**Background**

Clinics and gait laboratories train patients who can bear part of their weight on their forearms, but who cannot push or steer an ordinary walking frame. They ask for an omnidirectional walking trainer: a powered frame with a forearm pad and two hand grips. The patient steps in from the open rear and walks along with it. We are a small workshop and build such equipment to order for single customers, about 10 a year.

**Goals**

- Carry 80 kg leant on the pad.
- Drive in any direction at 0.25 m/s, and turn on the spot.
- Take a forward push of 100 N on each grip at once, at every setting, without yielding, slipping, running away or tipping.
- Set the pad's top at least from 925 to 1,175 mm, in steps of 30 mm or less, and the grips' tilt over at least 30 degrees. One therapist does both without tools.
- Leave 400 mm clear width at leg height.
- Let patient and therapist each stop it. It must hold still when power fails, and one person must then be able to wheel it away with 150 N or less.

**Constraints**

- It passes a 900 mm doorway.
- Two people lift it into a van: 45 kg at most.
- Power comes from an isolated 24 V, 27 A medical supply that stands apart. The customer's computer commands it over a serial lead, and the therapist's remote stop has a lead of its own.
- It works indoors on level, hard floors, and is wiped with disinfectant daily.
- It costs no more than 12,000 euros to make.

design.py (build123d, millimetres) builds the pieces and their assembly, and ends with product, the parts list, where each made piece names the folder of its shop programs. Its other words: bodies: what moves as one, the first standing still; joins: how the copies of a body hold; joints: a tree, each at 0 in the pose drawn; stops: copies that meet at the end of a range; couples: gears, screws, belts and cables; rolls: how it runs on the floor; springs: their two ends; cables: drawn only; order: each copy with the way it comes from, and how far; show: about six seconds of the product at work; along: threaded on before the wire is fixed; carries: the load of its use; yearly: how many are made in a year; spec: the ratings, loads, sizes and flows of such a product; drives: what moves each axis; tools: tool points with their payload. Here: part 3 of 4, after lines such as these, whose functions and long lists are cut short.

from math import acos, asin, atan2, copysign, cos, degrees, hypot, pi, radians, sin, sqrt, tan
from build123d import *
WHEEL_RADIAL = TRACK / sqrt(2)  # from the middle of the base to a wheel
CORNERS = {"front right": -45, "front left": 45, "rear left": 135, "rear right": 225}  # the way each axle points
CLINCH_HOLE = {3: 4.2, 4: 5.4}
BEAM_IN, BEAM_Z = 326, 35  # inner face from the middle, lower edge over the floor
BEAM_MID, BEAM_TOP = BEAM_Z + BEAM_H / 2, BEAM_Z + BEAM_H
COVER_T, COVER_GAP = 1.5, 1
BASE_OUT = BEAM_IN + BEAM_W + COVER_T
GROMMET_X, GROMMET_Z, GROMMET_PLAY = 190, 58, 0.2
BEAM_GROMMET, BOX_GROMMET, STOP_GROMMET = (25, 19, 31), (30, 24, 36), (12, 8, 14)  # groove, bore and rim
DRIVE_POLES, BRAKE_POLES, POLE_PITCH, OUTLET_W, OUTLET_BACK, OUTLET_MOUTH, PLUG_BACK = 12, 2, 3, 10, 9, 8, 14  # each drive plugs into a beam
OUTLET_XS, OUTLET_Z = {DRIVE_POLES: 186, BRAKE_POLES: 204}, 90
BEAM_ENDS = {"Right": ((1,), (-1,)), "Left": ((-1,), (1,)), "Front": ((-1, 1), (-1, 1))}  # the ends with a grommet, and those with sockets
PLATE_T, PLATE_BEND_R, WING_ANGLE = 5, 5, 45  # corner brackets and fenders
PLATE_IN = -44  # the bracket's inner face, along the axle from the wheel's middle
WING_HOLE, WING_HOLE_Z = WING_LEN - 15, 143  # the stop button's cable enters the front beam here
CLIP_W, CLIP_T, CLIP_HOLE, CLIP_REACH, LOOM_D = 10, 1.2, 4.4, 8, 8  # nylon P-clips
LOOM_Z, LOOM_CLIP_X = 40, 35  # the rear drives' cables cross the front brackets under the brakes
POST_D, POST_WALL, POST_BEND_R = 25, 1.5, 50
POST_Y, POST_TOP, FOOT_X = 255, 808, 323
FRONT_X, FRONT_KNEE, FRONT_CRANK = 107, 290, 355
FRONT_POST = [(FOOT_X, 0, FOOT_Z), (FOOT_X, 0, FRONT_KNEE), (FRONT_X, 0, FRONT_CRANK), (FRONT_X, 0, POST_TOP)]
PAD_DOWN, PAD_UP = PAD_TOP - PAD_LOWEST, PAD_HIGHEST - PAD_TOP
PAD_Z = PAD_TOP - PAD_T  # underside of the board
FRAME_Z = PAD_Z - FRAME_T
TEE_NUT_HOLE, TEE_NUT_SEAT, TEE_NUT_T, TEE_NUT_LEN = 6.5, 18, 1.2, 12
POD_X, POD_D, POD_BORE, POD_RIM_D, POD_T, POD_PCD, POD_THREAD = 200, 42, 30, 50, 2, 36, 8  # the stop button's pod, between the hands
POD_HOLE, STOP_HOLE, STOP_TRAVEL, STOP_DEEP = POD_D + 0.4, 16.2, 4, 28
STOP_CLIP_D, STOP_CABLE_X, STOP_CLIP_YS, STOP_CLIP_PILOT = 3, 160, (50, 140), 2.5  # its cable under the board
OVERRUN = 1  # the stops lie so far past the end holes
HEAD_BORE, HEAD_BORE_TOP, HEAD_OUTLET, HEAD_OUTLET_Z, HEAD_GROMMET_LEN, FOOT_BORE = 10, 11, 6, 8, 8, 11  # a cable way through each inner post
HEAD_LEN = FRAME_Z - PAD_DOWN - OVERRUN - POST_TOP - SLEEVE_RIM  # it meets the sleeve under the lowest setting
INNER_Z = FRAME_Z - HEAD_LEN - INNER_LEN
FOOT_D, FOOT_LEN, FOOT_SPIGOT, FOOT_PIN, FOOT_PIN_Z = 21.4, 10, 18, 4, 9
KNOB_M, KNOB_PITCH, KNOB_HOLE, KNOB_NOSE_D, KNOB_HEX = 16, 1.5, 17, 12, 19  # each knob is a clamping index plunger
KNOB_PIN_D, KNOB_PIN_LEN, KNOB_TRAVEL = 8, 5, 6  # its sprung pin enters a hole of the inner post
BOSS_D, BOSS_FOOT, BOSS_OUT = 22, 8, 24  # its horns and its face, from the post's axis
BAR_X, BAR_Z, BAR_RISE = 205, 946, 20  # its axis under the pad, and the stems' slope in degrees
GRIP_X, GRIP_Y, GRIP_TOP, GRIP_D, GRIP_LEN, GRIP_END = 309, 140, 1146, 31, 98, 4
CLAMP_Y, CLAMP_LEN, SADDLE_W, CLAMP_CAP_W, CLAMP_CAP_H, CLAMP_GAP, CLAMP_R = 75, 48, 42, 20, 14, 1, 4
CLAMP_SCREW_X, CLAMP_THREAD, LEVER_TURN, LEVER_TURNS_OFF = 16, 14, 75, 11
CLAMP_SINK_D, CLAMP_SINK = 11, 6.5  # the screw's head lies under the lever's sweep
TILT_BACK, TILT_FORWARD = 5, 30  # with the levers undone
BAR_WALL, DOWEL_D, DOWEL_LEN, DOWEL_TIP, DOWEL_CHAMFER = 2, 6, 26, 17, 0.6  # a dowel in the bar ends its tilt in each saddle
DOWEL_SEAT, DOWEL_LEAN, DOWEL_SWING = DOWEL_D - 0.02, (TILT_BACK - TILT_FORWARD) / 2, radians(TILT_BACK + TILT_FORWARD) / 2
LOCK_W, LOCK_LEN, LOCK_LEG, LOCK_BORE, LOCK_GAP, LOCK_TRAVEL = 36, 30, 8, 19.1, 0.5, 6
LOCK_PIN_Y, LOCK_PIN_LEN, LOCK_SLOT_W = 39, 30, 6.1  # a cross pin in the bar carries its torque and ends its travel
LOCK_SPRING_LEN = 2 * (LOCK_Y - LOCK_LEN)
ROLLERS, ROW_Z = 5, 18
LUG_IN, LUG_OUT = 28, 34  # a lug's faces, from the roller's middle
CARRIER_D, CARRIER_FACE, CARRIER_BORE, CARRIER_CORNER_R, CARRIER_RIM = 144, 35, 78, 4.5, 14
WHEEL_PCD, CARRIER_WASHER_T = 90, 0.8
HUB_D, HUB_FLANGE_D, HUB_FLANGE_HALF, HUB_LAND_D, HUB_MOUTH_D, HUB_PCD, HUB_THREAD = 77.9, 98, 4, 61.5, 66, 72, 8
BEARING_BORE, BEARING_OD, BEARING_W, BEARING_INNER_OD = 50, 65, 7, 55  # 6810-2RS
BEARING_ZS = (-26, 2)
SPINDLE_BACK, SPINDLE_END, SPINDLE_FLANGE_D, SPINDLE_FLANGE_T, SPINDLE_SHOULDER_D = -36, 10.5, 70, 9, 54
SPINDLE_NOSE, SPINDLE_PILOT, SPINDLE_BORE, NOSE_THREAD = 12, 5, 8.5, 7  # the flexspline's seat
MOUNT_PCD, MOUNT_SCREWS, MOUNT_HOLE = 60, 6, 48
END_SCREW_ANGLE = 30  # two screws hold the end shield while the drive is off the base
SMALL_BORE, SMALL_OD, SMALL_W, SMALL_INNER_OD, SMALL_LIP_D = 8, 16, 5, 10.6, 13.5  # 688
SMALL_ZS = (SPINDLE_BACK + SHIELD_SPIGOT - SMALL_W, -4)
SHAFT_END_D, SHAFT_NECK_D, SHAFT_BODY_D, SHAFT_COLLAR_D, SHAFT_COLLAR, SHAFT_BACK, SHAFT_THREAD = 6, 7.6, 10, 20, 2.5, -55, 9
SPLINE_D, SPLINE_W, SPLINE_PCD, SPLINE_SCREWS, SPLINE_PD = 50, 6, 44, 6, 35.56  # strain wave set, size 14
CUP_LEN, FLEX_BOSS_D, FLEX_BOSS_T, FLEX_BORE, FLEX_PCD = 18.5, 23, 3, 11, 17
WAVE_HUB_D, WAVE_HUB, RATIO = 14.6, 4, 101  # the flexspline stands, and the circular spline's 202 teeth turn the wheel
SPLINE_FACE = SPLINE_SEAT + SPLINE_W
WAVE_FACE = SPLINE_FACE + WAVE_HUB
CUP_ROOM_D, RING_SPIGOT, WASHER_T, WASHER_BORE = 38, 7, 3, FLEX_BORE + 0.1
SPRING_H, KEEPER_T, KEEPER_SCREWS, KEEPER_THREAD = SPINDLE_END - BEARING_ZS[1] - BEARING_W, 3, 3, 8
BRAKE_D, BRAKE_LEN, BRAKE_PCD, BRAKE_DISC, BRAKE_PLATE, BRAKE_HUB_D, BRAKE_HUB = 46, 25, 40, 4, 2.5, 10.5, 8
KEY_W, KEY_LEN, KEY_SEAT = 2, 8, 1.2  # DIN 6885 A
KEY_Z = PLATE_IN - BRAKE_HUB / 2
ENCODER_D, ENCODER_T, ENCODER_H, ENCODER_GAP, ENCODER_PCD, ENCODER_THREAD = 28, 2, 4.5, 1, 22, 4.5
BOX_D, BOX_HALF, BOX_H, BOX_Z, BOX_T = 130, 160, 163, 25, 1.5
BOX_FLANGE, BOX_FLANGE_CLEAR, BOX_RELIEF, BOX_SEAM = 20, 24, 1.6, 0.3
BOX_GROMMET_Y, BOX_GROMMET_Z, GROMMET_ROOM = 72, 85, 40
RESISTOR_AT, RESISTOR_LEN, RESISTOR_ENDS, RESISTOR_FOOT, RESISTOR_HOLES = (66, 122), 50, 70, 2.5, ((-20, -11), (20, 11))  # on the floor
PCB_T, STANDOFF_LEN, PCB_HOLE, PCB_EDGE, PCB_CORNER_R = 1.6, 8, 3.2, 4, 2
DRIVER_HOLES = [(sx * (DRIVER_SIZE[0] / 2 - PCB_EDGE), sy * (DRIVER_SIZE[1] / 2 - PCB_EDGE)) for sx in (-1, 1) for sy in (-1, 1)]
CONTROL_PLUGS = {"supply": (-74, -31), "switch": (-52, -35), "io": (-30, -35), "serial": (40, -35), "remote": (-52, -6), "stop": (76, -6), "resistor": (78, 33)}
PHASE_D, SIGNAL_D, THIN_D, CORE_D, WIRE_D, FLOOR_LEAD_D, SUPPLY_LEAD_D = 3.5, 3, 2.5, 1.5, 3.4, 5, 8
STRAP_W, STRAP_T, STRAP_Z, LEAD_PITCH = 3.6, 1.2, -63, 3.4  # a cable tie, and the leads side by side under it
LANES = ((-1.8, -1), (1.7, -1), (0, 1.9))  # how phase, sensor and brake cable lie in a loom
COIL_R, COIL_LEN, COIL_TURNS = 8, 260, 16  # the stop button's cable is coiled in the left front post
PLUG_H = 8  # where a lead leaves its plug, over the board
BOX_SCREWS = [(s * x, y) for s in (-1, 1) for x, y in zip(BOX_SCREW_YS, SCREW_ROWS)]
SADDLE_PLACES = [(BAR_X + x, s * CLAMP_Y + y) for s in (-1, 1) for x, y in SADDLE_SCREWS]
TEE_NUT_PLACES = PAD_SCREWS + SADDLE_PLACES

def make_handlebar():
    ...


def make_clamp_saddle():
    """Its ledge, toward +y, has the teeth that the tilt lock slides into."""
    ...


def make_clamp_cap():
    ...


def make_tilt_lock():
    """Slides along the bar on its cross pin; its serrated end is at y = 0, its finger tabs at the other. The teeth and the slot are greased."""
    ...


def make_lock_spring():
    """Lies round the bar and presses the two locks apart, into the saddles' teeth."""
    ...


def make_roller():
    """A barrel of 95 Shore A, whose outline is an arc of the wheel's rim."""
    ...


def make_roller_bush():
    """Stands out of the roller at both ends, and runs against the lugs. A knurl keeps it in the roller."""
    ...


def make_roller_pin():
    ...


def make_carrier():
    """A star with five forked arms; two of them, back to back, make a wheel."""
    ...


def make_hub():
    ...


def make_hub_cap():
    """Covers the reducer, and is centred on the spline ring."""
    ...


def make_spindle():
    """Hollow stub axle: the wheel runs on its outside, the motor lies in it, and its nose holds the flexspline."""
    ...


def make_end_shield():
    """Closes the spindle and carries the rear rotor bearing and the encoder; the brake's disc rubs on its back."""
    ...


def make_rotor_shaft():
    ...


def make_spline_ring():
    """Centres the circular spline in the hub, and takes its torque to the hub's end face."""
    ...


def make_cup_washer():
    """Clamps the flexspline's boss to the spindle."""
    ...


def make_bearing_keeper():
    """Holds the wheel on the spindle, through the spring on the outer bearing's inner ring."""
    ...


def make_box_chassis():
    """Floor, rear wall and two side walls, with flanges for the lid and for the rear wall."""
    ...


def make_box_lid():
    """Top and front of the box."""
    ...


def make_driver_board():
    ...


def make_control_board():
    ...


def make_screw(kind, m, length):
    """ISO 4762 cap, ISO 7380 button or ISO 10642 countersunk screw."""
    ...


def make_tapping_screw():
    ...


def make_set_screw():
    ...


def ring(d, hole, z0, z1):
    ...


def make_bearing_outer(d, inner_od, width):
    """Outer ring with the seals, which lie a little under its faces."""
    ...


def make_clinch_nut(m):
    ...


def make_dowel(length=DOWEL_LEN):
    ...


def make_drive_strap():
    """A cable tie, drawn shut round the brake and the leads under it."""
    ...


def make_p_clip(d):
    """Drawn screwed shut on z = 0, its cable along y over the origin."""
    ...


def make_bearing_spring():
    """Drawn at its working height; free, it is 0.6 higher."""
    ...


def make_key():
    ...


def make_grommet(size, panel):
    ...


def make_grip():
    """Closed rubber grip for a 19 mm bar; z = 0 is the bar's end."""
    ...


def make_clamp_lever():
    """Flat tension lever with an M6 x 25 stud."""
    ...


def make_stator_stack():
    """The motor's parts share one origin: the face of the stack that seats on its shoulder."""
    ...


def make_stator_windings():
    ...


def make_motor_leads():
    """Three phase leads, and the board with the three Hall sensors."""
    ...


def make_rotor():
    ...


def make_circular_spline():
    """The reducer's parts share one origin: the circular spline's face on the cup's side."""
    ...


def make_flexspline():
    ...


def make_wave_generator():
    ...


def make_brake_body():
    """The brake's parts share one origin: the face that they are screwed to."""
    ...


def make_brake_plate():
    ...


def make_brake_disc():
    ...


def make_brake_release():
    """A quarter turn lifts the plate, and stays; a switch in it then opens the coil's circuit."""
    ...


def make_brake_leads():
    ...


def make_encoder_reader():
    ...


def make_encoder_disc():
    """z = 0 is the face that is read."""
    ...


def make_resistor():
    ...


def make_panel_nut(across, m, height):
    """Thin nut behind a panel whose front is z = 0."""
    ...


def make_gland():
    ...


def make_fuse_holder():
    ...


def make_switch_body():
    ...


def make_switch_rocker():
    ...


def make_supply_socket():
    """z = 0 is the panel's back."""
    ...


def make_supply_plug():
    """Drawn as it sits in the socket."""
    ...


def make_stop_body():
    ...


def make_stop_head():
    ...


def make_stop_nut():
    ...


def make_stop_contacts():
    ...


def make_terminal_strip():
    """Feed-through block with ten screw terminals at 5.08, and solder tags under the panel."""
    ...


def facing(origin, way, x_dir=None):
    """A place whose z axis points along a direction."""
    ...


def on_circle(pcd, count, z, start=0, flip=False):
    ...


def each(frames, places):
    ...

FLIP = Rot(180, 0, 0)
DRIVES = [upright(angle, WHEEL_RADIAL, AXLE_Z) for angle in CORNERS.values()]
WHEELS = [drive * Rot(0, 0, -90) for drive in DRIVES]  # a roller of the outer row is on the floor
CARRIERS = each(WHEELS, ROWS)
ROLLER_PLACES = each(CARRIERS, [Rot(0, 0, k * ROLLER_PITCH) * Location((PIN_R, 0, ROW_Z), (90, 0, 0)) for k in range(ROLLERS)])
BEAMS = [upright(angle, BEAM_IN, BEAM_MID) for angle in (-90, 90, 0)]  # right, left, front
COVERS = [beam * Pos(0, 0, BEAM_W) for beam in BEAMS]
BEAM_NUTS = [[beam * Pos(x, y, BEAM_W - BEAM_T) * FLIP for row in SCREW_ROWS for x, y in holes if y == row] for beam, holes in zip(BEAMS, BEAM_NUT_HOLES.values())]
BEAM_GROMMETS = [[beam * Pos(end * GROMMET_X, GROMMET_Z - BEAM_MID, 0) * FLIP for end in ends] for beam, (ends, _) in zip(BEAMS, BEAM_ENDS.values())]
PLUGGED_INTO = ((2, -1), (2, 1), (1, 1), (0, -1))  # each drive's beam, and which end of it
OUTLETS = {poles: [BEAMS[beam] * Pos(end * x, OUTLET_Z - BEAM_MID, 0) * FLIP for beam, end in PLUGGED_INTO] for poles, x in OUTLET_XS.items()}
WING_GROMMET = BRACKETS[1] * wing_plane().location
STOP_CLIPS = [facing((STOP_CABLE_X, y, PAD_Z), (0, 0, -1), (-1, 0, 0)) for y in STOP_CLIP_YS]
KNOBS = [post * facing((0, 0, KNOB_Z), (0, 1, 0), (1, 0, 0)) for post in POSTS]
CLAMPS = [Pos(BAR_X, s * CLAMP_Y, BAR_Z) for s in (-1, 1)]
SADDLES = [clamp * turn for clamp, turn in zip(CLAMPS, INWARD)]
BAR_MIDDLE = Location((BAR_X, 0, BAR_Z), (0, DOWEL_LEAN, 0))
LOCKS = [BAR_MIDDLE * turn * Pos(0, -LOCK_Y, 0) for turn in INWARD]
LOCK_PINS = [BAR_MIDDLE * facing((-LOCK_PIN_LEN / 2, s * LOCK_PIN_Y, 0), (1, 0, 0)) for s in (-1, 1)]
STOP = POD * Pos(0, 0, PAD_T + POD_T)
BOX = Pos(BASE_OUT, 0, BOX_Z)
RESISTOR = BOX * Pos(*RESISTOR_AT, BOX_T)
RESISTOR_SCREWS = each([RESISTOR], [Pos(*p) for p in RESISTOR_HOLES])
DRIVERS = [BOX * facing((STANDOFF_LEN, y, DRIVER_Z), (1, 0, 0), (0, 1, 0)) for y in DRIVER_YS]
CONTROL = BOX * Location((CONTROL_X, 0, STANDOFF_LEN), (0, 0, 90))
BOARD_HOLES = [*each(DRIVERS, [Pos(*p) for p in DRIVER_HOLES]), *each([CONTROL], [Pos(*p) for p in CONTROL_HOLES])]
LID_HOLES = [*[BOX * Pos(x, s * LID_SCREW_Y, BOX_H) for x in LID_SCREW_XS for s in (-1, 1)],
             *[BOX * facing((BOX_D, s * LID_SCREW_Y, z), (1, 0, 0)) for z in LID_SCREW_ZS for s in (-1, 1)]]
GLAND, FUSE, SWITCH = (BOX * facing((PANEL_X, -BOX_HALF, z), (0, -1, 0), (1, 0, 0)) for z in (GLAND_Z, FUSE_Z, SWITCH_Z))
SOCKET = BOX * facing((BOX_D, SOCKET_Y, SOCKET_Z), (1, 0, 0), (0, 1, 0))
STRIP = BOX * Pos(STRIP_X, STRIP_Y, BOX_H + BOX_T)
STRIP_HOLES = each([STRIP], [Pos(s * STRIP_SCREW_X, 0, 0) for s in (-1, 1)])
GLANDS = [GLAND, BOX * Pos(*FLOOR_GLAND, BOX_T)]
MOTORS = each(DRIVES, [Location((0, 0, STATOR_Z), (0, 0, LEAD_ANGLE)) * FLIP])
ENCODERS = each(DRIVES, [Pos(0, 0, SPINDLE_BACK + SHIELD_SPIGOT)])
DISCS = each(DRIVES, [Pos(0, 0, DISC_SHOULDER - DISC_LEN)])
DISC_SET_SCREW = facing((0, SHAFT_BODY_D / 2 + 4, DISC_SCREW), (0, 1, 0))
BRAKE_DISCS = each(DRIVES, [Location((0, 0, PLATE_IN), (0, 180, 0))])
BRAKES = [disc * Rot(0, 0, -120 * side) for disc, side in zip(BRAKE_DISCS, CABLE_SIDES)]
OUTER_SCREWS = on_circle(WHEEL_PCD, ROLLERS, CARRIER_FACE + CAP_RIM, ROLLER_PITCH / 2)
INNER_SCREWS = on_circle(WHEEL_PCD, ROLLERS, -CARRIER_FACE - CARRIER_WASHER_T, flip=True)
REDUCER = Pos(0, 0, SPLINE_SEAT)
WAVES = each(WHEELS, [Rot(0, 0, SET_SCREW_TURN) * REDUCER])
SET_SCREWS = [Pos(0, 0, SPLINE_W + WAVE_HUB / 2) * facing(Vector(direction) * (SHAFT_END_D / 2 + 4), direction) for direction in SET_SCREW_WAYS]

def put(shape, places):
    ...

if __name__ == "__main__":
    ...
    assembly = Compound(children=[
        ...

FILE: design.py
        *put(make_p_clip(STOP_CLIP_D), STOP_CLIPS),  # Pad clip
        *put(make_tapping_screw(), each(STOP_CLIPS, [Pos(STOP_CLIP_D / 2 + CLIP_REACH, 0, 2 * CLIP_T)])),  # Pad clip screw
        Pos(BAR_X, 0, BAR_Z) * make_handlebar(),  # Handlebar-1
        *put(make_grip(), [Pos(GRIP_X, s * GRIP_Y, GRIP_TOP - GRIP_END) for s in (-1, 1)]),  # Grip
        *put(make_clamp_saddle(), SADDLES),  # Clamp saddle
        *put(make_clamp_cap(), each(CLAMPS, [FLIP])),  # Clamp cap
        *put(make_dowel(), each(CLAMPS, [Rot(0, DOWEL_LEAN, 0) * Pos(0, 0, DOWEL_TIP - DOWEL_LEN)])),  # Dowel
        *put(make_tilt_lock(), LOCKS),  # Tilt lock
        *put(make_dowel(LOCK_PIN_LEN), LOCK_PINS),  # Lock pin
        BAR_MIDDLE * facing((0, -LOCK_SPRING_LEN / 2, 0), (0, 1, 0)) * make_lock_spring(),  # Lock spring-1
        *put(make_screw("cap", 5, 50), [Pos(x, y, BAR_Z + CLAMP_GAP / 2) * FLIP for x, y in SADDLE_PLACES]),  # Saddle screw
        *put(make_screw("cap", 6, 20), each(CLAMPS, [Pos(CLAMP_SCREW_X, 0, CLAMP_SINK - CLAMP_CAP_H) * FLIP])),  # Clamp screw
        *put(make_clamp_lever(), [clamp * Location((-CLAMP_SCREW_X, 0, -CLAMP_CAP_H), (0, 180, -s * LEVER_TURN)) for s, clamp in zip((-1, 1), CLAMPS)]),  # Clamp lever
        *put(make_spindle(), DRIVES),  # Spindle
        *put(make_end_shield(), DRIVES),  # End shield
        *put(make_screw("countersunk", 3, 10), each(DRIVES, on_circle(MOUNT_PCD, 2, PLATE_IN + PLATE_T, END_SCREW_ANGLE, flip=True))),  # Shield screw
        *put(make_screw("button", 5, 16), each(DRIVES, on_circle(MOUNT_PCD, MOUNT_SCREWS, PLATE_IN, flip=True))),  # Mount screw
        *put(make_stator_stack(), MOTORS),  # Stator stack
        *put(make_stator_windings(), MOTORS),  # Stator windings
        *put(make_motor_leads(), MOTORS),  # Motor leads
        *put(make_rotor(), MOTORS),  # Motor rotor
        *put(make_rotor_shaft(), DRIVES),  # Rotor shaft
        *put(ring(SMALL_INNER_OD, SMALL_BORE, 0, SMALL_W), each(DRIVES, [Pos(0, 0, z) for z in SMALL_ZS])),  # Rotor bearing inner
        *put(make_bearing_outer(SMALL_OD, SMALL_INNER_OD, SMALL_W), each(DRIVES, [Pos(0, 0, z) for z in SMALL_ZS])),  # Rotor bearing outer
        *put(make_encoder_reader(), ENCODERS),  # Encoder reader
        *put(make_encoder_disc(), DISCS),  # Encoder disc
        *put(make_set_screw(), each(DISCS, [DISC_SET_SCREW])),  # Disc screw
        *put(make_screw("cap", 2.5, 5), each(ENCODERS, on_circle(ENCODER_PCD, 2, ENCODER_T))),  # Encoder screw
        *put(make_brake_body(), BRAKES),  # Brake body
        *put(make_brake_plate(), BRAKES),  # Brake plate
        *put(make_brake_disc(), BRAKE_DISCS),  # Brake disc
        *put(make_brake_leads(), BRAKES),  # Brake leads
        *put(make_brake_release(), BRAKES),  # Brake release
        *put(make_key(), each(DRIVES, [facing((0, SHAFT_END_D / 2 - KEY_SEAT, KEY_Z), (0, 1, 0), (0, 0, 1))])),  # Brake key
        *put(make_screw("cap", 3, 30), each(BRAKES, on_circle(BRAKE_PCD, 3, BRAKE_LEN, 90))),  # Brake screw
        *put(make_drive_strap(), each(DRIVES, [Pos(0, 0, STRAP_Z)])),  # Drive strap
        *put(make_circular_spline(), each(WHEELS, [REDUCER])),  # Circular spline
        *put(make_flexspline(), each(DRIVES, [REDUCER])),  # Flexspline
        *put(make_wave_generator(), WAVES),  # Wave generator
        *put(make_set_screw(), each(WAVES, SET_SCREWS)),  # Set screw
        *put(make_screw("button", 4, 8), each(DRIVES, [Pos(0, 0, WAVE_FACE)])),  # Shaft screw
        *put(make_spline_ring(), WHEELS),  # Spline ring
        *put(make_screw("cap", 3, 12), each(WHEELS, on_circle(SPLINE_PCD, SPLINE_SCREWS, SPLINE_FACE))),  # Spline screw
        *put(make_screw("cap", 3, 12), each(WHEELS, on_circle(HUB_PCD, SPLINE_SCREWS, SPLINE_FACE))),  # Output screw
        *put(make_cup_washer(), each(DRIVES, [Pos(0, 0, SPINDLE_NOSE + FLEX_BOSS_T)])),  # Cup washer
        *put(make_screw("cap", 3, 12), each(DRIVES, on_circle(FLEX_PCD, SPLINE_SCREWS, SPINDLE_NOSE + FLEX_BOSS_T + WASHER_T))),  # Cup screw
        *put(make_bearing_spring(), each(DRIVES, [Pos(0, 0, SPINDLE_END - SPRING_H)])),  # Bearing spring
        *put(make_bearing_keeper(), each(DRIVES, [Pos(0, 0, SPINDLE_END)])),  # Bearing keeper
        *put(make_screw("cap", 3, 10), each(DRIVES, on_circle(SPLINE_PCD, KEEPER_SCREWS, SPINDLE_END + KEEPER_T))),  # Keeper screw
        *put(ring(BEARING_INNER_OD, BEARING_BORE, 0, BEARING_W), each(DRIVES, [Pos(0, 0, z) for z in BEARING_ZS])),  # Wheel bearing inner
        *put(make_bearing_outer(BEARING_OD, BEARING_INNER_OD, BEARING_W), each(DRIVES, [Pos(0, 0, z) for z in BEARING_ZS])),  # Wheel bearing outer
        *put(make_hub(), WHEELS),  # Hub
        *put(make_hub_cap(), WHEELS),  # Hub cap
        *put(make_carrier(), CARRIERS),  # Carrier
        *put(make_screw("button", 4, 40), each(WHEELS, OUTER_SCREWS + INNER_SCREWS)),  # Carrier screw
        *put(ring(9, 4.3, 0, CARRIER_WASHER_T), each(WHEELS, on_circle(WHEEL_PCD, ROLLERS, -CARRIER_FACE, flip=True))),  # Carrier washer
        *put(make_roller(), ROLLER_PLACES),  # Roller
        *put(make_roller_bush(), ROLLER_PLACES),  # Roller bush
        *put(make_roller_pin(), ROLLER_PLACES),  # Roller pin
        *put(make_screw("button", 4, 8), each(ROLLER_PLACES, [Pos(0, 0, LUG_OUT), FLIP * Pos(0, 0, LUG_OUT)])),  # Pin screw
        BOX * make_box_chassis(),  # Box chassis-1
        BOX * make_box_lid(),  # Box lid-1
        *put(make_screw("button", 4, 10), each(COVERS[2:], [Pos(x, y, COVER_T + BOX_T + BOX_RELIEF * (y > 0)) for x, y in BOX_SCREWS])),  # Box screw
        *put(make_grommet(BOX_GROMMET, COVER_T), each(COVERS[2:], [Pos(s * BOX_GROMMET_Y, BOX_GROMMET_Z - BEAM_MID, COVER_T) for s in (-1, 1)])),  # Box grommet
        RESISTOR * make_resistor(),  # Braking resistor-1
        *put(make_clinch_nut(3), each(RESISTOR_SCREWS, [Pos(0, 0, -BOX_T) * FLIP])),  # Resistor nut
        *put(make_screw("button", 3, 8), each(RESISTOR_SCREWS, [Pos(0, 0, RESISTOR_FOOT)])),  # Resistor screw

        *put(make_clinch_nut(4), each(LID_HOLES, [Pos(0, 0, -BOX_T) * FLIP])),  # Lid nut
        *put(make_screw("button", 4, 8), each(LID_HOLES, [Pos(0, 0, BOX_T)])),  # Lid screw
        *put(make_driver_board(), DRIVERS),  # Driver board
        CONTROL * make_control_board(),  # Control board-1
        *put(ring(CLINCH_HOLE[3], 3, 0, STANDOFF_LEN), each(BOARD_HOLES, [Pos(0, 0, -STANDOFF_LEN)])),  # Standoff
        *put(make_screw("button", 3, 6), each(BOARD_HOLES, [Pos(0, 0, PCB_T)])),  # Board screw
        *put(make_gland(), GLANDS),  # Gland
        *put(make_panel_nut(22, 16, 5), GLANDS),  # Gland nut
        FUSE * make_fuse_holder(),  # Fuse holder-1
        FUSE * make_panel_nut(17, 14, 3),  # Fuse holder nut-1
        SWITCH * make_switch_body(),  # Main switch body-1
        SWITCH * make_switch_rocker(),  # Main switch rocker-1
        SOCKET * make_supply_socket(),  # Supply socket-1
        SOCKET * FLIP * make_panel_nut(23, 20, 2),  # Supply socket nut-1
        SOCKET * make_supply_plug(),  # Supply plug-1
        STOP * make_stop_body(),  # Stop button body-1
        STOP * make_stop_head(),  # Stop button head-1
        STOP * make_stop_nut(),  # Stop button nut-1
        STOP * make_stop_contacts(),  # Stop button contacts-1
        STRIP * make_terminal_strip(),  # Terminal strip-1
        *put(make_clinch_nut(3), each(STRIP_HOLES, [Pos(0, 0, -BOX_T) * FLIP])),  # Strip nut
        *put(make_screw("button", 3, 8), each(STRIP_HOLES, [Pos(0, 0, 3)])),  # Strip screw
    ])

# ================================================================ the product
IVORY = "#ece8d6 paint"
STEEL, SHEET, STAINLESS, ALUMINIUM, ACETAL = "mild steel S235", "steel DC01", "stainless steel 304", "aluminium 6061-T6", "acetal (POM)"
STRONG_STEEL = "steel S355"  # for the front posts
MOTOR = "frameless torque motor 40 x 8, bore 17, 0.1 N m, Hall sensors, leads stripped at 10"
STRAIN_WAVE = "strain wave reducer, cup component set 14, 100 to 1, 7.8 N m"
BRAKE = "spring-applied brake 0.5 N m, 24 V, bore 6, 46 x 25, with latching hand release and its switch"
ENCODER = "open reflective kit encoder 28 mm, disc with set screw, bore 10, gap 0.5 to 1.5, 100 lines, 5 V"
WHEEL_BEARING = "sealed ball bearing 6810-2RS, 50 x 65 x 7, 6.1 kN"
PLUNGER = "clamping index plunger M16 x 1.5 with rest position, sprung pin 8, 48 mm knob; it clamps only when the pin is home"
DRIVE_CONNECTOR = "latching two-row connector pair, 3 mm pitch, 12 poles of 8.5 A, with snap-in panel socket"
BRAKE_CONNECTOR = "latching two-row connector pair, 3 mm pitch, 2 poles of 8.5 A, with snap-in panel socket"
STOP_BUTTON = "emergency stop button 16 mm, 30 mm head, twist release, 2 NC"
MAIN_SWITCH = "round rocker switch, hole 23, on-off, 16 A 250 V"
SUPPLY_SOCKET = "screw-locking round panel socket M20, 2 pins of 30 A"
FUSE_HOLDER = "panel fuse holder M14 x 1, 30 A, with 6.3 x 32 fuse, T 25 A"
CABLE_GLAND = "black nylon cable gland M16 with lock nut, for 4 to 8 mm"


def made(name, material, finish, **more):
    return {name: {"folder": name.lower().replace(" ", "_"), "material": material, "finish": finish, **more}}


def bought(name, what, material=None, finish=None, grams=None, **more):
    words = {"bought": what, "material": material, "finish": finish, "grams": grams, **more}
    return {name: {key: value for key, value in words.items() if value is not None}}


def thread(male, d, pitch, start, end):
    return {"male": male, "d": d, "pitch": pitch, "from": list(start), "to": list(end)}


def axial_thread(male, d, pitch, z0, z1):
    return [thread(male, d, pitch, (0, 0, z0), (0, 0, z1))]


def one(piece, k=0):
    return f"{piece}-{k + 1}"


def some(piece, count, k=0):
    """The k-th set of so many copies."""
    return [one(piece, k * count + i) for i in range(count)]


def point(place, x=0, y=0, z=0):
    return [round(v, 3) for v in (place * Pos(x, y, z)).position]


def way(place, x=0, y=0, z=1, length=1):
    return [round(length * v, 6) for v in ((place * Pos(x, y, z)).position - place.position).normalized()]


def fit(copies, direction=None, travel=30):
    """One step of the assembly."""
    copies = [copies] if isinstance(copies, str) else copies
    return {"put": copies, "from": list(direction), "travel": travel} if direction else {"put": copies}


pieces = {
    **made("Right beam", STEEL, IVORY), **made("Left beam", STEEL, IVORY), **made("Front beam", STEEL, IVORY), **made("Corner bracket", STEEL, IVORY), **made("Fender", STEEL, IVORY),
    **made("Side cover", SHEET, IVORY), **made("Front cover", SHEET, IVORY), **made("Leg guard", ALUMINIUM, IVORY),
    **made("Right rear post", STEEL, IVORY), **made("Left rear post", STEEL, IVORY),
    **made("Right front post", STRONG_STEEL, IVORY), **made("Left front post", STRONG_STEEL, IVORY),
    **made("Right brace", STEEL, IVORY), **made("Left brace", STEEL, IVORY), **made("Tie", STEEL, IVORY), **made("Strap loop", STEEL, IVORY),
    **made("Knob boss", STEEL, IVORY, threads=axial_thread(False, KNOB_M, KNOB_PITCH, BOSS_OUT, POST_D / 2)),
    **made("Guide sleeve", ACETAL, "white plastic"), **made("Post foot", ACETAL, "white plastic"),
    **made("Inner post", STAINLESS, "stainless steel"), **made("Post head", STAINLESS, "stainless steel"),
    **made("Pad frame", ALUMINIUM, "black paint"), **made("Pad board", "plywood", "black paint"),
    **made("Pad foam", "foam", "grey foam"), **made("Pad cover", "fabric", "#141414 plastic"),  # vinyl-coated cloth, whose turned-under hem is left off
    **made("Stop pod", ALUMINIUM, "yellow paint"),
    **made("Handlebar", STAINLESS, "stainless steel"), **made("Clamp saddle", ALUMINIUM, "aluminium"), **made("Clamp cap", ALUMINIUM, "aluminium"),
    **made("Tilt lock", ALUMINIUM, "aluminium"), **made("Lock spring", STAINLESS, "stainless steel"),
    **made("Spindle", ALUMINIUM, "aluminium"), **made("End shield", "steel C45", "blackened steel"), **made("Rotor shaft", "steel C45", "steel"),
    **made("Spline ring", ALUMINIUM, "aluminium"), **made("Bearing keeper", ALUMINIUM, "aluminium"), **made("Cup washer", "steel C45", "steel"),
    **made("Hub", ALUMINIUM, "aluminium"), **made("Hub cap", ALUMINIUM, "white paint"), **made("Carrier", ACETAL, "white plastic"),
    **made("Roller", "TPU", "#a39a4e plastic"), **made("Roller bush", "brass C360", "brass"), **made("Roller pin", "stainless steel 303", "stainless steel"),
    **made("Box chassis", SHEET, IVORY), **made("Box lid", SHEET, IVORY),
    **made("Driver board", "FR4", "green"), **made("Control board", "FR4", "green"),
    **bought("Cover screw", "ISO7380 M4x8", finish="stainless steel"), **bought("Box screw", "ISO7380 M4x10"), **bought("Lid screw", "ISO7380 M4x8", finish="stainless steel"),
    **bought("Pin screw", "ISO7380 M4x8", finish="stainless steel"), **bought("Shaft screw", "ISO7380 M4x8"), **bought("Carrier screw", "ISO7380 M4x40", finish="stainless steel"),
    **bought("Post screw", "ISO7380 M8x20"), **bought("Pad screw", "ISO7380 M5x20"), **bought("Saddle screw", "ISO4762 M5x50"),
    **bought("Dowel", "ISO2338 6x26"), **bought("Carrier washer", "ISO7089 M4"),
    **bought("Pod screw", "ISO7380 M3x12"), **bought("Loom clip screw", "ISO7380 M4x6"), **bought("Pad clip screw", "TAPPING 3.5x13"), **bought("Resistor screw", "ISO7380 M3x8"),
    **bought("Mount screw", "ISO7380 M5x16"), **bought("Board screw", "ISO7380 M3x6"), **bought("Strip screw", "ISO7380 M3x8"),
    **bought("Clamp screw", "ISO4762 M6x20"), **bought("Encoder screw", "ISO4762 M2.5x5"), **bought("Brake screw", "ISO4762 M3x30"),
    **bought("Spline screw", "ISO4762 M3x12"), **bought("Output screw", "ISO4762 M3x12"), **bought("Cup screw", "ISO4762 M3x12"), **bought("Keeper screw", "ISO4762 M3x10"),
    **bought("Shield screw", "ISO10642 M3x10"), **bought("Set screw", "ISO4026 M3x4"), **bought("Disc screw", "ISO4026 M3x4"),
    **bought("Guard screw", "ISO7380 M4x8", finish="stainless steel"), **bought("Guard nut", "CLINCH M4"),
    **bought("Beam nut", "CLINCH M4"), **bought("Lid nut", "CLINCH M4"), **bought("Strip nut", "CLINCH M3"), **bought("Resistor nut", "CLINCH M3"), **bought("Standoff", "STANDOFF M3x8"),
    **bought("Tee nut", "tee nut M5 x 12, four prongs, steel", "mild steel", "zinc steel", 3.1, threads=axial_thread(False, 5, 0.8, TEE_NUT_T - TEE_NUT_LEN, TEE_NUT_T)),
    **bought("Lock pin", "hardened dowel pin 6 m6 x 30, steel, ISO 8734", "hardened steel, 60 HRC", "ground steel", 6.66),
    **bought("Foot pin", "slotted spring pin ISO 8752 4 x 18", "spring steel", "blackened steel", 1.1),
    **bought("Brake key", "parallel key DIN6885 A 2 x 2 x 8, steel C45", "steel C45", "steel", 0.25),
    **bought("Post washer", "heavy plain washer DIN7349 M8, 21 x 4, zinc steel", "mild steel", "zinc steel", 9.1),
    **bought("Bearing spring", "wave spring washer 50.4 x 56 x 0.6, six waves, 300 N at 1.5", "spring steel", "blackened steel", 2.2, flexible=True),
    **bought("Beam grommet", "rubber grommet for a 25 mm hole, 25 x 19, 2 mm panel", "rubber", "#d8d4c4 rubber", 2.8, flexible=True),
    **bought("Box grommet", "rubber grommet for a 30 mm hole, 30 x 24, 1.5 mm panel", "rubber", "black rubber", 3.3, flexible=True),
    **bought("Bracket grommet", "narrow-rimmed rubber grommet 14 x 12 x 8, 5 mm panel", "rubber", "#d8d4c4 rubber", 1.3, flexible=True),
    **bought("Pod grommet", "narrow-rimmed rubber grommet 14 x 12 x 8, 6 mm panel", "rubber", "black rubber", 1.3, flexible=True),
    **bought("Head grommet", "rubber sleeve grommet for a 6 mm hole, 6.2 x 3.5 x 8", "rubber", "black rubber", 0.2, flexible=True),
    **bought("Drive strap", "cable tie 3.6 x 200, nylon, 180 N", "pa66", "black plastic", 1, flexible=True),
    **bought("Loom clip", "nylon P-clip 8 mm, 10 wide, M4, natural", "pa66", "white plastic", 0.8, flexible=True),
    **bought("Pad clip", "nylon P-clip 3 mm, 10 wide, M4, black", "pa66", "black plastic", 0.5, flexible=True),
    **bought("Drive socket", DRIVE_CONNECTOR, "pa66", "white plastic", 4), **bought("Drive plug", DRIVE_CONNECTOR, "pa66", "white plastic", 3),
    **bought("Brake socket", BRAKE_CONNECTOR, "pa66", "white plastic", 1.2), **bought("Brake plug", BRAKE_CONNECTOR, "pa66", "white plastic", 0.8),
    **bought("Plunger body", PLUNGER, "zinc steel", "zinc steel", 30, threads=axial_thread(True, KNOB_M, KNOB_PITCH, BOSS_OUT, POST_D / 2)),
    **bought("Plunger pin", PLUNGER, "hardened steel", "blackened steel", 19), **bought("Knob", PLUNGER, "pa6", "black plastic", 30), **bought("Knob cap", PLUNGER, "brass", "brass", 5),
    **bought("Braking resistor", "aluminium-clad wirewound resistor, 8.2 ohm, size 50", "aluminium", "#c9a23c paint", 32),
    **bought("Brace plug", "ribbed tube plug for tube dia. 19 x 1-2", "polyethylene", "white plastic", 1.5),
    **bought("Tie plug", "ribbed tube plug for tube dia. 19 x 1-2", "polyethylene", "grey plastic", 1.5),
    **bought("Grip", "closed rubber handle grip for a 19 mm bar, 31 x 98", "rubber", "black rubber", 48),
    **bought("Clamp lever", "flat tension lever M6 x 25, lever 44 mm, steel", "mild steel", "chrome", 22, threads=axial_thread(True, 6, 1, 0, -25)),
    **bought("Stator stack", MOTOR, "laminated silicon steel", "steel", 29.5), **bought("Stator windings", MOTOR, "copper, potted", "copper", 30),
    **bought("Motor leads", MOTOR, "copper wire in ptfe, glass-epoxy board", "green", 1.5), **bought("Motor rotor", MOTOR, "steel ring with neodymium magnets", "nickel", 22.4),
    **bought("Rotor bearing inner", "BEARING 688"), **bought("Rotor bearing outer", "BEARING 688"),  # sealed, to keep the reducer's grease from motor and brake
    **bought("Wheel bearing inner", WHEEL_BEARING, "bearing steel", "ground steel", 21), **bought("Wheel bearing outer", WHEEL_BEARING, "bearing steel", "ground steel", 31),
    **bought("Encoder reader", ENCODER, "pc", "black plastic", 3),
    **bought("Encoder disc", ENCODER, "aluminium", "aluminium", 3.5, threads=[thread(False, 3, 0.5, point(DISC_SET_SCREW, z=-4), point(DISC_SET_SCREW))]),
    **bought("Brake body", BRAKE, STEEL, "blackened steel", 148), **bought("Brake plate", BRAKE, STEEL, "nitrided grey steel", 29),
    **bought("Brake disc", BRAKE, "steel hub, aluminium disc with linings", "black linings", 13), **bought("Brake leads", BRAKE, "copper wire in silicone", "yellow rubber", 0.2),
    **bought("Brake release", BRAKE, "zinc alloy", "black paint", 14),
    **bought("Circular spline", STRAIN_WAVE, "cast iron", "grey steel", 45), **bought("Flexspline", STRAIN_WAVE, "alloy steel", "bright steel", 18, flexible=True),
    **bought("Wave generator", STRAIN_WAVE, "bearing steel", "bright steel", 27, threads=[thread(False, 3, 0.5, point(p, z=-4), point(p, z=0.3)) for p in SET_SCREWS]),
    **bought("Gland", CABLE_GLAND, "pa6", "black plastic", 7, threads=axial_thread(True, 16, 1.5, 0, -8)),
    **bought("Gland nut", CABLE_GLAND, "pa6", "black plastic", 1.5, threads=axial_thread(False, 16, 1.5, -BOX_T, -BOX_T - 5)),
    **bought("Fuse holder", FUSE_HOLDER, "bakelite", "black plastic", 14, threads=axial_thread(True, 14, 1, 0, -12)),
    **bought("Fuse holder nut", FUSE_HOLDER, "pa6", "black plastic", 1, threads=axial_thread(False, 14, 1, -BOX_T, -BOX_T - 3)),
    **bought("Main switch body", MAIN_SWITCH, "pa6", "black plastic", 6), **bought("Main switch rocker", MAIN_SWITCH, "pc", "black plastic", 2.5),
    **bought("Supply socket", SUPPLY_SOCKET, "zinc alloy, nickel plated", "nickel", 19, threads=axial_thread(True, 20, 1, 0, 13)),
    **bought("Supply socket nut", SUPPLY_SOCKET, "brass, nickel plated", "nickel", 2.4, threads=axial_thread(False, 20, 1, -BOX_T, -BOX_T - 2)),
    **bought("Supply plug", "screw-locking round cable plug M20, 2 contacts of 30 A", "zinc alloy", "black paint", 41, threads=axial_thread(False, 20, 1, 4.5, 13)),
    **bought("Stop button body", STOP_BUTTON, "pa6", "black plastic", 5, threads=axial_thread(True, 16, 1, -0.5, -9.5)),
    **bought("Stop button head", STOP_BUTTON, "pa6", "red plastic", 6), **bought("Stop button contacts", STOP_BUTTON, "pa6", "grey plastic", 5),
    **bought("Stop button nut", STOP_BUTTON, "pa6", "grey plastic", 1.5, threads=axial_thread(False, 16, 1, -POD_T, -POD_T - 4)),
    **bought("Terminal strip", "feed-through terminal block, 10 poles, 5.08 mm, 250 V, 12 A", "pa6", "#2c7a4a plastic", 22),
}

BEAM_COPIES = [f"{name} beam-1" for name in BEAM_ENDS]
OUTER_POSTS = ["Right rear post-1", "Left rear post-1", "Right front post-1", "Left front post-1"]
X, Y, Z, BACK, RIGHT, UNDER = (1, 0, 0), (0, 1, 0), (0, 0, 1), (-1, 0, 0), (0, -1, 0), (0, 0, -1)
ROLLERS_A_WHEEL, TEE_NUTS = 2 * ROLLERS, len(TEE_NUT_PLACES)

bodies = {
    "frame": BEAM_COPIES,
    "pad": [*[c for piece, count in (("Inner post", 4), ("Post head", 4), ("Post foot", 4), ("Foot pin", 4), ("Post screw", 4), ("Post washer", 4), ("Tee nut", TEE_NUTS),
                                     ("Pad screw", 6), ("Clamp saddle", 2), ("Clamp cap", 2), ("Saddle screw", 8), ("Clamp screw", 2),
                                     ("Pod screw", 3), ("Pad clip", 2), ("Pad clip screw", 2)) for c in some(piece, count)],
            "Pad frame-1", "Pad board-1", "Pad foam-1", "Pad cover-1", "Stop pod-1", "Pod grommet-1", "Head grommet-1", "Stop button body-1", "Stop button nut-1", "Stop button contacts-1"],
    "handlebar": ["Handlebar-1", *some("Grip", 2), *some("Dowel", 2), *some("Lock pin", 2), "Lock spring-1"],
    "stop button": ["Stop button head-1"],
}
joints, joins, couples, drives, order = [], [], [], [], []

# The base and the tube frame are MIG welded into one piece, and powder-coated after it.
for beam, corners in zip(BEAM_COPIES, ((0, 3), (1, 2), (0, 1))):
    joins += [[beam, one("Corner bracket", k), "weld"] for k in corners]
joins += [[one("Fender", k), one("Corner bracket", k), "weld"] for k in range(4)]
joins += [[post, one("Fender", k), "weld"] for post, k in zip(OUTER_POSTS, (3, 2, 0, 1))]
joins += [[post, one("Knob boss", k), "weld"] for k, post in enumerate(OUTER_POSTS)]
joins += [[post, one("Tie", k % 2), "weld"] for k, post in enumerate(OUTER_POSTS)]
joins += [["Right brace-1", OUTER_POSTS[k], "weld"] for k in (0, 2, 3)] + [["Left brace-1", OUTER_POSTS[k], "weld"] for k in (1, 3, 2)]
joins += [["Right brace-1", "Left brace-1", "weld"], ["Strap loop-1", "Tie-1", "weld"]]
# The plugs' ribs are 0.8 larger than the tubes' bore, and are drawn as they lie in it
joins += [[one("Brace plug", k), ("Right brace-1", "Left brace-1")[k // 2], "press"] for k in range(4)]
joins += [[one("Tie plug", k), one("Tie", k // 2), "press"] for k in range(4)]
joins += [[one("Beam grommet", k), BEAM_COPIES[min(k, 2)], "snap"] for k in range(4)] + [["Bracket grommet-1", "Corner bracket-2", "snap"]]
joins += [[one(piece, k), BEAM_COPIES[beam], "snap"] for piece in ("Drive socket", "Brake socket") for k, (beam, _) in enumerate(PLUGGED_INTO)]
for k, (beam, places) in enumerate(zip(BEAMS, BEAM_NUTS)):
    nuts = [one("Beam nut", sum(map(len, BEAM_NUTS[:k])) + i) for i in range(len(places))]
    joins += [[nut, BEAM_COPIES[k], "press"] for nut in nuts]
    rows = ((nuts[:len(nuts) // 2], -25), (nuts[len(nuts) // 2:], 25))
    order.append({"group": f"beam {k + 1}", "steps": [fit(BEAM_COPIES[k]), *[{"put": row, "path": [way(beam, z=-1, length=5), [0, 0, z], way(beam, length=20)]} for row, z in rows]]})
joins += [[nut, "Front beam-1", "press"] for nut in some("Guard nut", 3)]
order[-1]["steps"].append({"put": some("Guard nut", 3), "path": [[0, 0, -30], [30, 0, 0]]})
order += [
    fit("@beam 3"), fit(some("Corner bracket", 2), Z, 130), fit("@beam 1", Z, 130), fit("@beam 2", Z, 130), fit(some("Corner bracket", 2, 1), Z, 130), fit(some("Fender", 4), Z),
    fit(OUTER_POSTS, Z), *[fit(one("Knob boss", k), way(KNOBS[k])) for k in range(4)],
    fit("Left brace-1", X, 700), fit("Right brace-1", X, 700), fit("Tie-1", RIGHT), fit("Tie-2", Y), fit("Strap loop-1", UNDER),
    fit(some("Brace plug", 4) + ["Tie plug-1", "Tie plug-3"], BACK, 15), fit(["Tie plug-2", "Tie plug-4"], X, 15),
    *[fit(one("Beam grommet", k), way(place), 10) for k, place in enumerate(sum(BEAM_GROMMETS, []))], fit("Bracket grommet-1", way(WING_GROMMET), 10),
    *[fit([one("Drive socket", k), one("Brake socket", k)], way(place), 15) for k, place in enumerate(OUTLETS[DRIVE_POLES])],
]

# The four wheels, each with its drive inside.
# Every screw in them is set with thread-locking compound, which is not listed as a join
# The encoder's gap is seen before the rotor goes in. The reducer is meshed in the open, and its wave generator goes in last.
for k, (corner, drive) in enumerate(zip(CORNERS, DRIVES)):
    wheel, rotor, release, out, back = f"{corner} wheel", f"{corner} rotor", f"{corner} release", way(drive), way(drive, z=-1)
    small = [[one("Rotor bearing inner", 2 * k + i), one("Rotor bearing outer", 2 * k + i)] for i in (0, 1)]
    large = [[one("Wheel bearing inner", 2 * k + i), one("Wheel bearing outer", 2 * k + i)] for i in (0, 1)]
    spindle, shaft, shield, hub = (one(piece, k) for piece in ("Spindle", "Rotor shaft", "End shield", "Hub"))
    bodies[wheel] = [hub, *[one(piece, k) for piece in ("Hub cap", "Circular spline", "Spline ring")], *some("Spline screw", SPLINE_SCREWS, k), *some("Output screw", SPLINE_SCREWS, k),
                     *some("Wheel bearing outer", 2, k), *some("Carrier", 2, k), *some("Carrier screw", ROLLERS_A_WHEEL, k), *some("Carrier washer", ROLLERS, k),
                     *some("Roller pin", ROLLERS_A_WHEEL, k), *some("Pin screw", 2 * ROLLERS_A_WHEEL, k)]
    bodies[rotor] = [shaft, *[one(piece, k) for piece in ("Motor rotor", "Wave generator", "Shaft screw", "Encoder disc", "Disc screw", "Brake disc", "Brake key")],
                     *some("Set screw", 2, k), *some("Rotor bearing inner", 2, k)]
    # With the four releases turned, it is wheeled by its braces without power, against about 100 N of the reducers' drag.
    bodies[release] = [one("Brake release", k)]
    joints.append({"name": release, "type": "hinge", "on": "frame", "moves": release, "at": point(BRAKES[k]), "axis": back, "range": [0, 90]})
    joints += [{"name": name, "type": "hinge", "on": "frame", "moves": name, "at": point(drive), "axis": out} for name in (wheel, rotor)]
    couples.append({"follows": rotor, "drive": wheel, "ratio": RATIO, "between": [one("Wave generator", k), one("Circular spline", k)], "unit": True})
    # 0.1 N m x 101 x 70 %, driving or holding back; the driver's 5.6 A limit gives twice that. 192 deg/s is 0.25 m/s at the rim.
    drives.append({"joint": wheel, "by": [one("Stator stack", k), one("Motor rotor", k)], "rated": 7, "peak": 14, "speed": 192, "brake": True})
    joins += [[one("Stator stack", k), spindle, "glue"], [one("Motor rotor", k), shaft, "glue"],
              [small[0][1], shield, "glue"], [small[1][1], spindle, "glue"], *[[pair[0], shaft, "press"] for pair in small],
              *[[pair[1], hub, "press"] for pair in large], [one("Drive strap", k), one("Brake body", k), "tie"]]
    for row in (2 * k, 2 * k + 1):
        steps = [fit(one("Carrier", row))]
        for i in range(row * ROLLERS, (row + 1) * ROLLERS):
            place, roller = ROLLER_PLACES[i], f"roller {i + 1}"
            bodies[roller] = [one("Roller", i), one("Roller bush", i)]
            joints.append({"name": roller, "type": "hinge", "on": wheel, "moves": roller, "at": point(place), "axis": way(place)})
            joins.append([*bodies[roller], "press"])
            steps += [{"group": roller, "steps": [fit(one("Roller", i)), fit(one("Roller bush", i), way(place), 60)]},
                      fit(f"@{roller}", way(place, 1, 0, 0), 40), fit(one("Roller pin", i), way(place), 75)]
        for i in range(row * ROLLERS, (row + 1) * ROLLERS):
            steps += [fit(one("Pin screw", 2 * i), way(ROLLER_PLACES[i]), 12), fit(one("Pin screw", 2 * i + 1), way(ROLLER_PLACES[i], z=-1), 12)]
        order.append({"group": f"row {row + 1}", "steps": steps})
    order += [
        {"group": f"{corner} shield", "steps": [fit(shield), fit(small[0], out), fit(one("Encoder reader", k), out), fit(some("Encoder screw", 2, k), out)]},
        {"group": rotor, "steps": [fit(shaft), fit(one("Motor rotor", k), back, 60), fit(small[1], out, 50), fit(one("Encoder disc", k), back, 40),
                                   fit(one("Disc screw", k), Z), fit(f"@{corner} shield", back, 40)]},
        {"group": f"{corner} hub", "steps": [fit(hub), fit(large[0], back), fit(large[1], out, 40), fit(f"@row {2 * k + 2}", back, 40), fit(some("Carrier washer", ROLLERS, k), back),
                                            fit(some("Carrier screw", ROLLERS, 2 * k + 1), back, 45), fit(f"@row {2 * k + 1}", out, 40)]},
        {"group": f"{corner} output", "steps": [fit(one("Spline ring", k)), fit(one("Circular spline", k), out), fit(some("Spline screw", SPLINE_SCREWS, k), out)]},
        {"group": f"{corner} drive", "steps": [
            fit(spindle), fit([one(piece, k) for piece in ("Stator stack", "Stator windings", "Motor leads")], back, 45), fit(f"@{rotor}", back, 90), fit(some("Shield screw", 2, k), back),
            fit(f"@{corner} hub", out, 80), fit(one("Bearing spring", k), out, 40), fit(one("Bearing keeper", k), out, 40), fit(some("Keeper screw", KEEPER_SCREWS, k), out, 45),
            fit(one("Flexspline", k), out, 40), fit(one("Cup washer", k), out, 40), fit(some("Cup screw", SPLINE_SCREWS, k), out, 40),
            fit(f"@{corner} output", out), fit(some("Output screw", SPLINE_SCREWS, k), out),
            fit(one("Wave generator", k), out), fit(one("Shaft screw", k), out), *[fit(one("Set screw", 2 * k + i), way(WAVES[k] * SET_SCREWS[i]), 10) for i in (0, 1)],
            fit(one("Hub cap", k), out), fit(some("Carrier screw", ROLLERS, 2 * k), out, 45)]},
        fit(f"@{corner} drive", out, 150), fit(some("Mount screw", MOUNT_SCREWS, k), back, 300),
        {"put": [one("Brake key", k)], "path": [[0, 0, 5], way(drive, z=-1, length=300)]},
        fit([one(piece, k) for piece in ("Brake body", "Brake plate", "Brake disc", "Brake leads", "Brake release")], back, 300), fit(some("Brake screw", 3, k), back, 300),
        {"put": [one("Drive strap", k)], "in_place": "tied"}, fit([one("Drive plug", k), one("Brake plug", k)], way(OUTLETS[DRIVE_POLES][k]), 15),
    ]
order += [fit(some(piece, 2, k), way(DRIVES[k], z=-1), 300) for k in (0, 1) for piece in ("Loom clip", "Loom clip screw")]

# Covers and control box. The cables are laid in the beams before the covers go on.
STANDOFFS = len(BOARD_HOLES)
ON_WALL = len(DRIVERS) * len(DRIVER_HOLES)
joins += [[c, "Box chassis-1", "press"] for c in some("Standoff", STANDOFFS) + some("Lid nut", 8) + some("Resistor nut", 2)]
joins += [[c, "Box lid-1", "press"] for c in some("Strip nut", 2)] + [[c, "Front cover-1", "snap"] for c in some("Box grommet", 2)]
joins += [["Main switch body-1", "Box chassis-1", "snap"]]
bodies["main switch"] = ["Main switch rocker-1"]
joints.append({"name": "main switch", "type": "hinge", "on": "frame", "moves": "main switch", "at": point(SWITCH), "axis": way(SWITCH, -1, 0, 0), "range": [0, 20]})
order += [
    *[step_ for k in (0, 1) for step_ in (fit(one("Side cover", k), way(BEAMS[k])), fit(some("Cover screw", 6, k), way(BEAMS[k])))],
    fit("Front cover-1", X), fit(some("Cover screw", 4, 3), X), fit(some("Box grommet", 2), X, 10),
    fit("Leg guard-1", Z, 130), fit(some("Guard screw", 3), Z),
    {"group": "box", "steps": [fit("Box chassis-1"), fit(some("Standoff", ON_WALL), BACK), fit(some("Standoff", STANDOFFS)[ON_WALL:], UNDER),
                               *[{"put": [one("Lid nut", k)], "path": [way(place, z=-1, length=10), [0, -copysign(40, place.position.Y), 0]]} for k, place in enumerate(LID_HOLES)],
                               fit("Gland-2", Z), fit("Gland nut-2", UNDER), fit(some("Resistor nut", 2), UNDER), fit("Braking resistor-1", Z, 170), fit(some("Resistor screw", 2), Z, 170)]},
    fit("@box", X), fit(some("Box screw", 4), X),
    fit("Control board-1", Z, 30), fit(some("Board screw", STANDOFFS)[ON_WALL:], Z), fit(some("Driver board", 4), X, 130), fit(some("Board screw", ON_WALL), X),
    fit(["Main switch body-1", "Main switch rocker-1"], RIGHT), fit("Fuse holder-1", RIGHT, 50), fit("Fuse holder nut-1", Y, 50), fit("Gland-1", RIGHT), fit("Gland nut-1", Y),
    {"group": "lid", "steps": [fit("Box lid-1"), fit(some("Strip nut", 2), UNDER), fit("Terminal strip-1", Z), fit(some("Strip screw", 2), Z),
                               fit("Supply socket-1", BACK), fit("Supply socket nut-1", X)]},
    fit("@lid", X, 140), fit(some("Lid screw", 4), Z), fit(some("Lid screw", 4, 1), X), fit("Supply plug-1", X),
]

# Pad, handlebar and height setting. The post heads are TIG welded.
# The pad frame is screwed down while the inner posts stand in their sleeves, which takes up the errors of the welded frame.
for k, place in enumerate(KNOBS):
    knob = f"knob {k + 1}"
    bodies[knob] = [one(piece, k) for piece in ("Knob", "Knob cap", "Plunger pin")]
    joints.append({"name": knob, "type": "slide", "on": "frame", "moves": knob, "at": point(place), "axis": way(place), "range": [0, KNOB_TRAVEL]})
    joins += [[one("Post head", k), one("Inner post", k), "weld"], [one("Foot pin", k), one("Inner post", k), "press"], [one("Guide sleeve", k), OUTER_POSTS[k], "press"]]
    order += [{"group": f"inner post {k + 1}", "steps": [fit(one("Inner post", k)), fit(one("Post head", k), Z), fit(one("Guide sleeve", k), UNDER, 290),
                                                         fit(one("Post foot", k), UNDER), fit(one("Foot pin", k), way(place))]},
              fit(f"@inner post {k + 1}", Z, 300), fit([one("Plunger body", k), *bodies[knob]], way(place))]
KNOBS_OPEN = {f"knob {k + 1}": KNOB_TRAVEL for k in range(4)}
# The pad is held at 13 heights, 25 apart. With the knobs pulled into their rests both hands are free to lift it;
# a knob that is let go springs into the next hole.
joints.append({"name": "pad height", "type": "slide", "on": "frame", "moves": "pad", "at": [FRONT_X, -POST_Y, POST_TOP], "axis": Z,
               "range": [-PAD_DOWN - OVERRUN, PAD_UP + OVERRUN], "after": KNOBS_OPEN, "holds_by": ["Plunger pin-1", "Inner post-1"]})
for k, clamp in enumerate(CLAMPS):
    lever = f"lever {k + 1}"
    bodies[lever] = [one("Clamp lever", k)]
    joints.append({"name": lever, "type": "screw", "on": "pad", "moves": lever, "at": point(clamp, -CLAMP_SCREW_X), "axis": UNDER,
                   "pitch": 1, "range": [0, 360 * LEVER_TURNS_OFF], "comes_out": True})
LEVERS_OPEN, LOCKS_OPEN = {"lever 1": 180, "lever 2": 180}, {"lock 1": LOCK_TRAVEL, "lock 2": LOCK_TRAVEL}
# The grips are held at eight tilts, 5 degrees apart, by the locks' teeth; the lever clamps take up the play.
# With the levers undone, one hand pinches the two locks together and the other tilts the grips; let go, the locks spring into the next notch.
joints += [{"name": "grip tilt", "type": "hinge", "on": "pad", "moves": "handlebar", "at": [BAR_X, 0, BAR_Z], "axis": Y,
            "range": [-TILT_BACK, TILT_FORWARD], "after": LEVERS_OPEN | LOCKS_OPEN, "holds_by": ["Tilt lock-1", "Clamp saddle-1"]},
           {"name": "stop button", "type": "slide", "on": "pad", "moves": "stop button", "at": point(STOP), "axis": UNDER, "range": [0, STOP_TRAVEL]}]
for k, (lock, place) in enumerate(zip(LOCKS_OPEN, LOCKS)):
    bodies[lock] = [one("Tilt lock", k)]
    joints.append({"name": lock, "type": "slide", "on": "handlebar", "moves": lock, "at": point(place), "axis": way(place, 0, 1, 0), "range": [0, LOCK_TRAVEL]})
joins += [[c, "Pad board-1", "press"] for c in some("Tee nut", TEE_NUTS)] + [["Pad foam-1", "Pad board-1", "glue"], ["Pad cover-1", "Pad board-1", "glue"]]
joins += [[c, "Handlebar-1", "press"] for c in some("Grip", 2) + some("Dowel", 2) + some("Lock pin", 2)] + [["Pod grommet-1", "Pad frame-1", "snap"], ["Head grommet-1", "Post head-4", "press"]]
order += [
    {"group": "cushion", "steps": [fit("Pad board-1"), fit(some("Tee nut", TEE_NUTS), Z), fit("Pad foam-1", Z), fit("Pad cover-1", Z, 60)]},
    {"group": "pod", "steps": [fit("Stop pod-1"), fit(["Stop button body-1", "Stop button head-1"], Z), fit("Stop button nut-1", UNDER, 50), fit("Stop button contacts-1", UNDER, 50)]},
    {"group": "bar", "steps": [fit("Handlebar-1"), {"put": ["Lock spring-1"], "along": "Handlebar-1"}, fit(some("Dowel", 2), way(Rot(0, DOWEL_LEAN, 0))),
                               fit(some("Tilt lock", 2), way(BAR_MIDDLE), 40), fit(some("Lock pin", 2), way(BAR_MIDDLE, -1, 0, 0), 40)]},
    fit("Head grommet-1", X, 10), fit("Pad frame-1", Z), fit(some("Post washer", 4), Z), fit(some("Post screw", 4), Z), fit("Pod grommet-1", Z, 10), fit("@cushion", Z), fit(some("Pad screw", 6), UNDER),
    fit("@pod", Z, 60), fit(some("Pod screw", 3), UNDER), fit(some("Pad clip", 2), UNDER), fit(some("Pad clip screw", 2), UNDER),
    fit(some("Clamp saddle", 2), UNDER), fit(some("Saddle screw", 8), UNDER, 60),
    fit("@bar", UNDER, 40), fit(some("Clamp cap", 2), UNDER), fit(some("Clamp screw", 2), UNDER), fit(some("Clamp lever", 2), UNDER), fit(some("Grip", 2), Z, 110),
]


def run(body, r, *points):
    """A way on one body along straights, with bends of radius r between them."""
    points = [Vector(p) for p in points]
    ways = [(b - a).normalized() for a, b in zip(points, points[1:])]
    through = [(points[0], ways[0])]
    for corner, before, after in zip(points[1:], ways, ways[1:]):
        reach = r * tan(radians(before.get_angle(after)) / 2)
        through += [(corner - before * reach, before), (corner + after * reach, after)]
    return [waypoint(body, *place) for place in [*through, (points[-1], ways[-1])]]


def waypoint(body, at, heading):
    return [body, [round(v, 2) for v in at], [round(v, 4) for v in heading.normalized()]]


def cable(d, finish, *points, r=None):
    """A cable on the frame, with bends of 3.3 diameters' radius."""
    return {"d": d, "finish": finish, "through": run("frame", r or 3.3 * d, *points)}


def beside(points, gap):
    """The same way, so far to the left of it as seen from above."""
    points = [Vector(p) for p in points]
    lefts = [Vector(a.Y - b.Y, b.X - a.X, 0).normalized() for a, b in zip(points, points[1:])]
    return [p + (u + v) * gap / (1 + u.dot(v)) for p, u, v in zip(points, lefts[:1] + lefts, lefts + lefts[-1:])]


def looms(side, rear):
    """A drive's three cables from the beam behind its sockets into the box. A rear drive's cross the front corner, clipped to the bracket under the brake."""
    box_z, face = BOX_GROMMET_Z + (-5 if rear else 5), (WHEEL_RADIAL + PLATE_IN - LOOM_D / 2 - CLIP_T) * sqrt(2)
    mouth = BEAM_IN - 24
    crossing = [(GROMMET_X, DUCT, GROMMET_Z), (GROMMET_X, mouth, GROMMET_Z), (GROMMET_X + 22, mouth, LOOM_Z), (face - mouth, mouth, LOOM_Z)]
    crossing += [(y, x, z) for x, y, z in reversed(crossing)]
    points = [(-GROMMET_X + 60, DUCT, OUTLET_Z), *crossing] if rear else [(DUCT, GROMMET_X - 50, OUTLET_Z)]
    points = [(x, side * y, z) for x, y, z in [*points, (DUCT, BOX_GROMMET_Y, box_z), (BASE_OUT + 26, BOX_GROMMET_Y, box_z)]]
    return [[p + Vector(0, 0, lift) for p in beside(points, gap)] for gap, lift in LANES]


def into_plug(outlet, y, reach):
    return [point(outlet, 0, y, PLUG_BACK + reach), point(outlet, 0, y, PLUG_BACK)]


def from_outlet(outlet, y):
    return [point(outlet, 0, y, -OUTLET_BACK), point(outlet, 0, y, BEAM_IN - DUCT)]


def stop_cable():
    """From the button under the pad, down the left front post and under its fender, through the front beam to the control board."""
    r, head_z, under = 3.3 * THIN_D, FRAME_Z - HEAD_LEN + HEAD_OUTLET_Z, PAD_Z - CLIP_T - STOP_CLIP_D / 2
    x, foot_z, low = FRONT_X - FOOT_BORE / 2 + 1.9, INNER_Z - FOOT_LEN, FRAME_Z - 12
    on_pad = run("pad", r, point(STOP, z=-STOP_DEEP), (POD_X, 0, low), (STOP_CABLE_X, 0, low), (STOP_CABLE_X, STOP_CLIP_YS[0] - 15, under), (STOP_CABLE_X, STOP_CLIP_YS[1] + 20, under),
                 (FRONT_X + 35, POST_Y, head_z), (x, POST_Y, head_z), (x, POST_Y, foot_z))
    post = FilletPolyline(*[(px, POST_Y, pz) for px, _, pz in reversed(FRONT_POST)], radius=POST_BEND_R)
    coil, count, start = [], 6 * COIL_TURNS, POST_TOP - foot_z + 25
    for i in range(count + 1):
        along, angle = (start + COIL_LEN * i / count) / post.length, 2 * pi * i / 6
        ahead = post % along
        outward = Vector(Y).cross(ahead) * cos(angle) + Vector(Y) * sin(angle)
        coil.append(waypoint("frame", post @ along + outward * COIL_R, ahead * (COIL_LEN / COIL_TURNS) + outward.cross(ahead) * 2 * pi * COIL_R))
    below = [waypoint("frame", post @ along, post % along) for along in [(start + COIL_LEN + 30 * i) / post.length for i in (1, 2, 3, 4)]]
    wing_x, wing_y, _ = point(WING_GROMMET)
    beyond = run("frame", r, (FOOT_X, POST_Y, FRONT_KNEE - POST_BEND_R), (FOOT_X, POST_Y, WING_HOLE_Z + 1), (wing_x, wing_y + 20, WING_HOLE_Z), (wing_x, wing_y - 20, WING_HOLE_Z),
                 (wing_x, BOX_GROMMET_Y - 8, BOX_GROMMET_Z + 30), (wing_x, BOX_GROMMET_Y - 8, BOX_GROMMET_Z), (BASE_OUT + 20, BOX_GROMMET_Y - 8, BOX_GROMMET_Z), *to_plug(CONTROL, CONTROL_PLUGS["stop"], 36))
    return {"d": THIN_D, "finish": BLACK, "through": on_pad + coil + below + beyond}


def to_plug(board, place, height):
    """The last two points of a lead that comes straight down into a board's plug."""
    return [point(board, *place, PCB_T + height), point(board, *place, PCB_T + PLUG_H)]


def in_box(*points):
    return [point(BOX, *p) for p in points]


def in_drive(drive, *points):
    """Points given as distance from the axle, angle about it, and place along it."""
    return [point(drive, r * cos(radians(angle)), r * sin(radians(angle)), z) for r, angle, z in points]
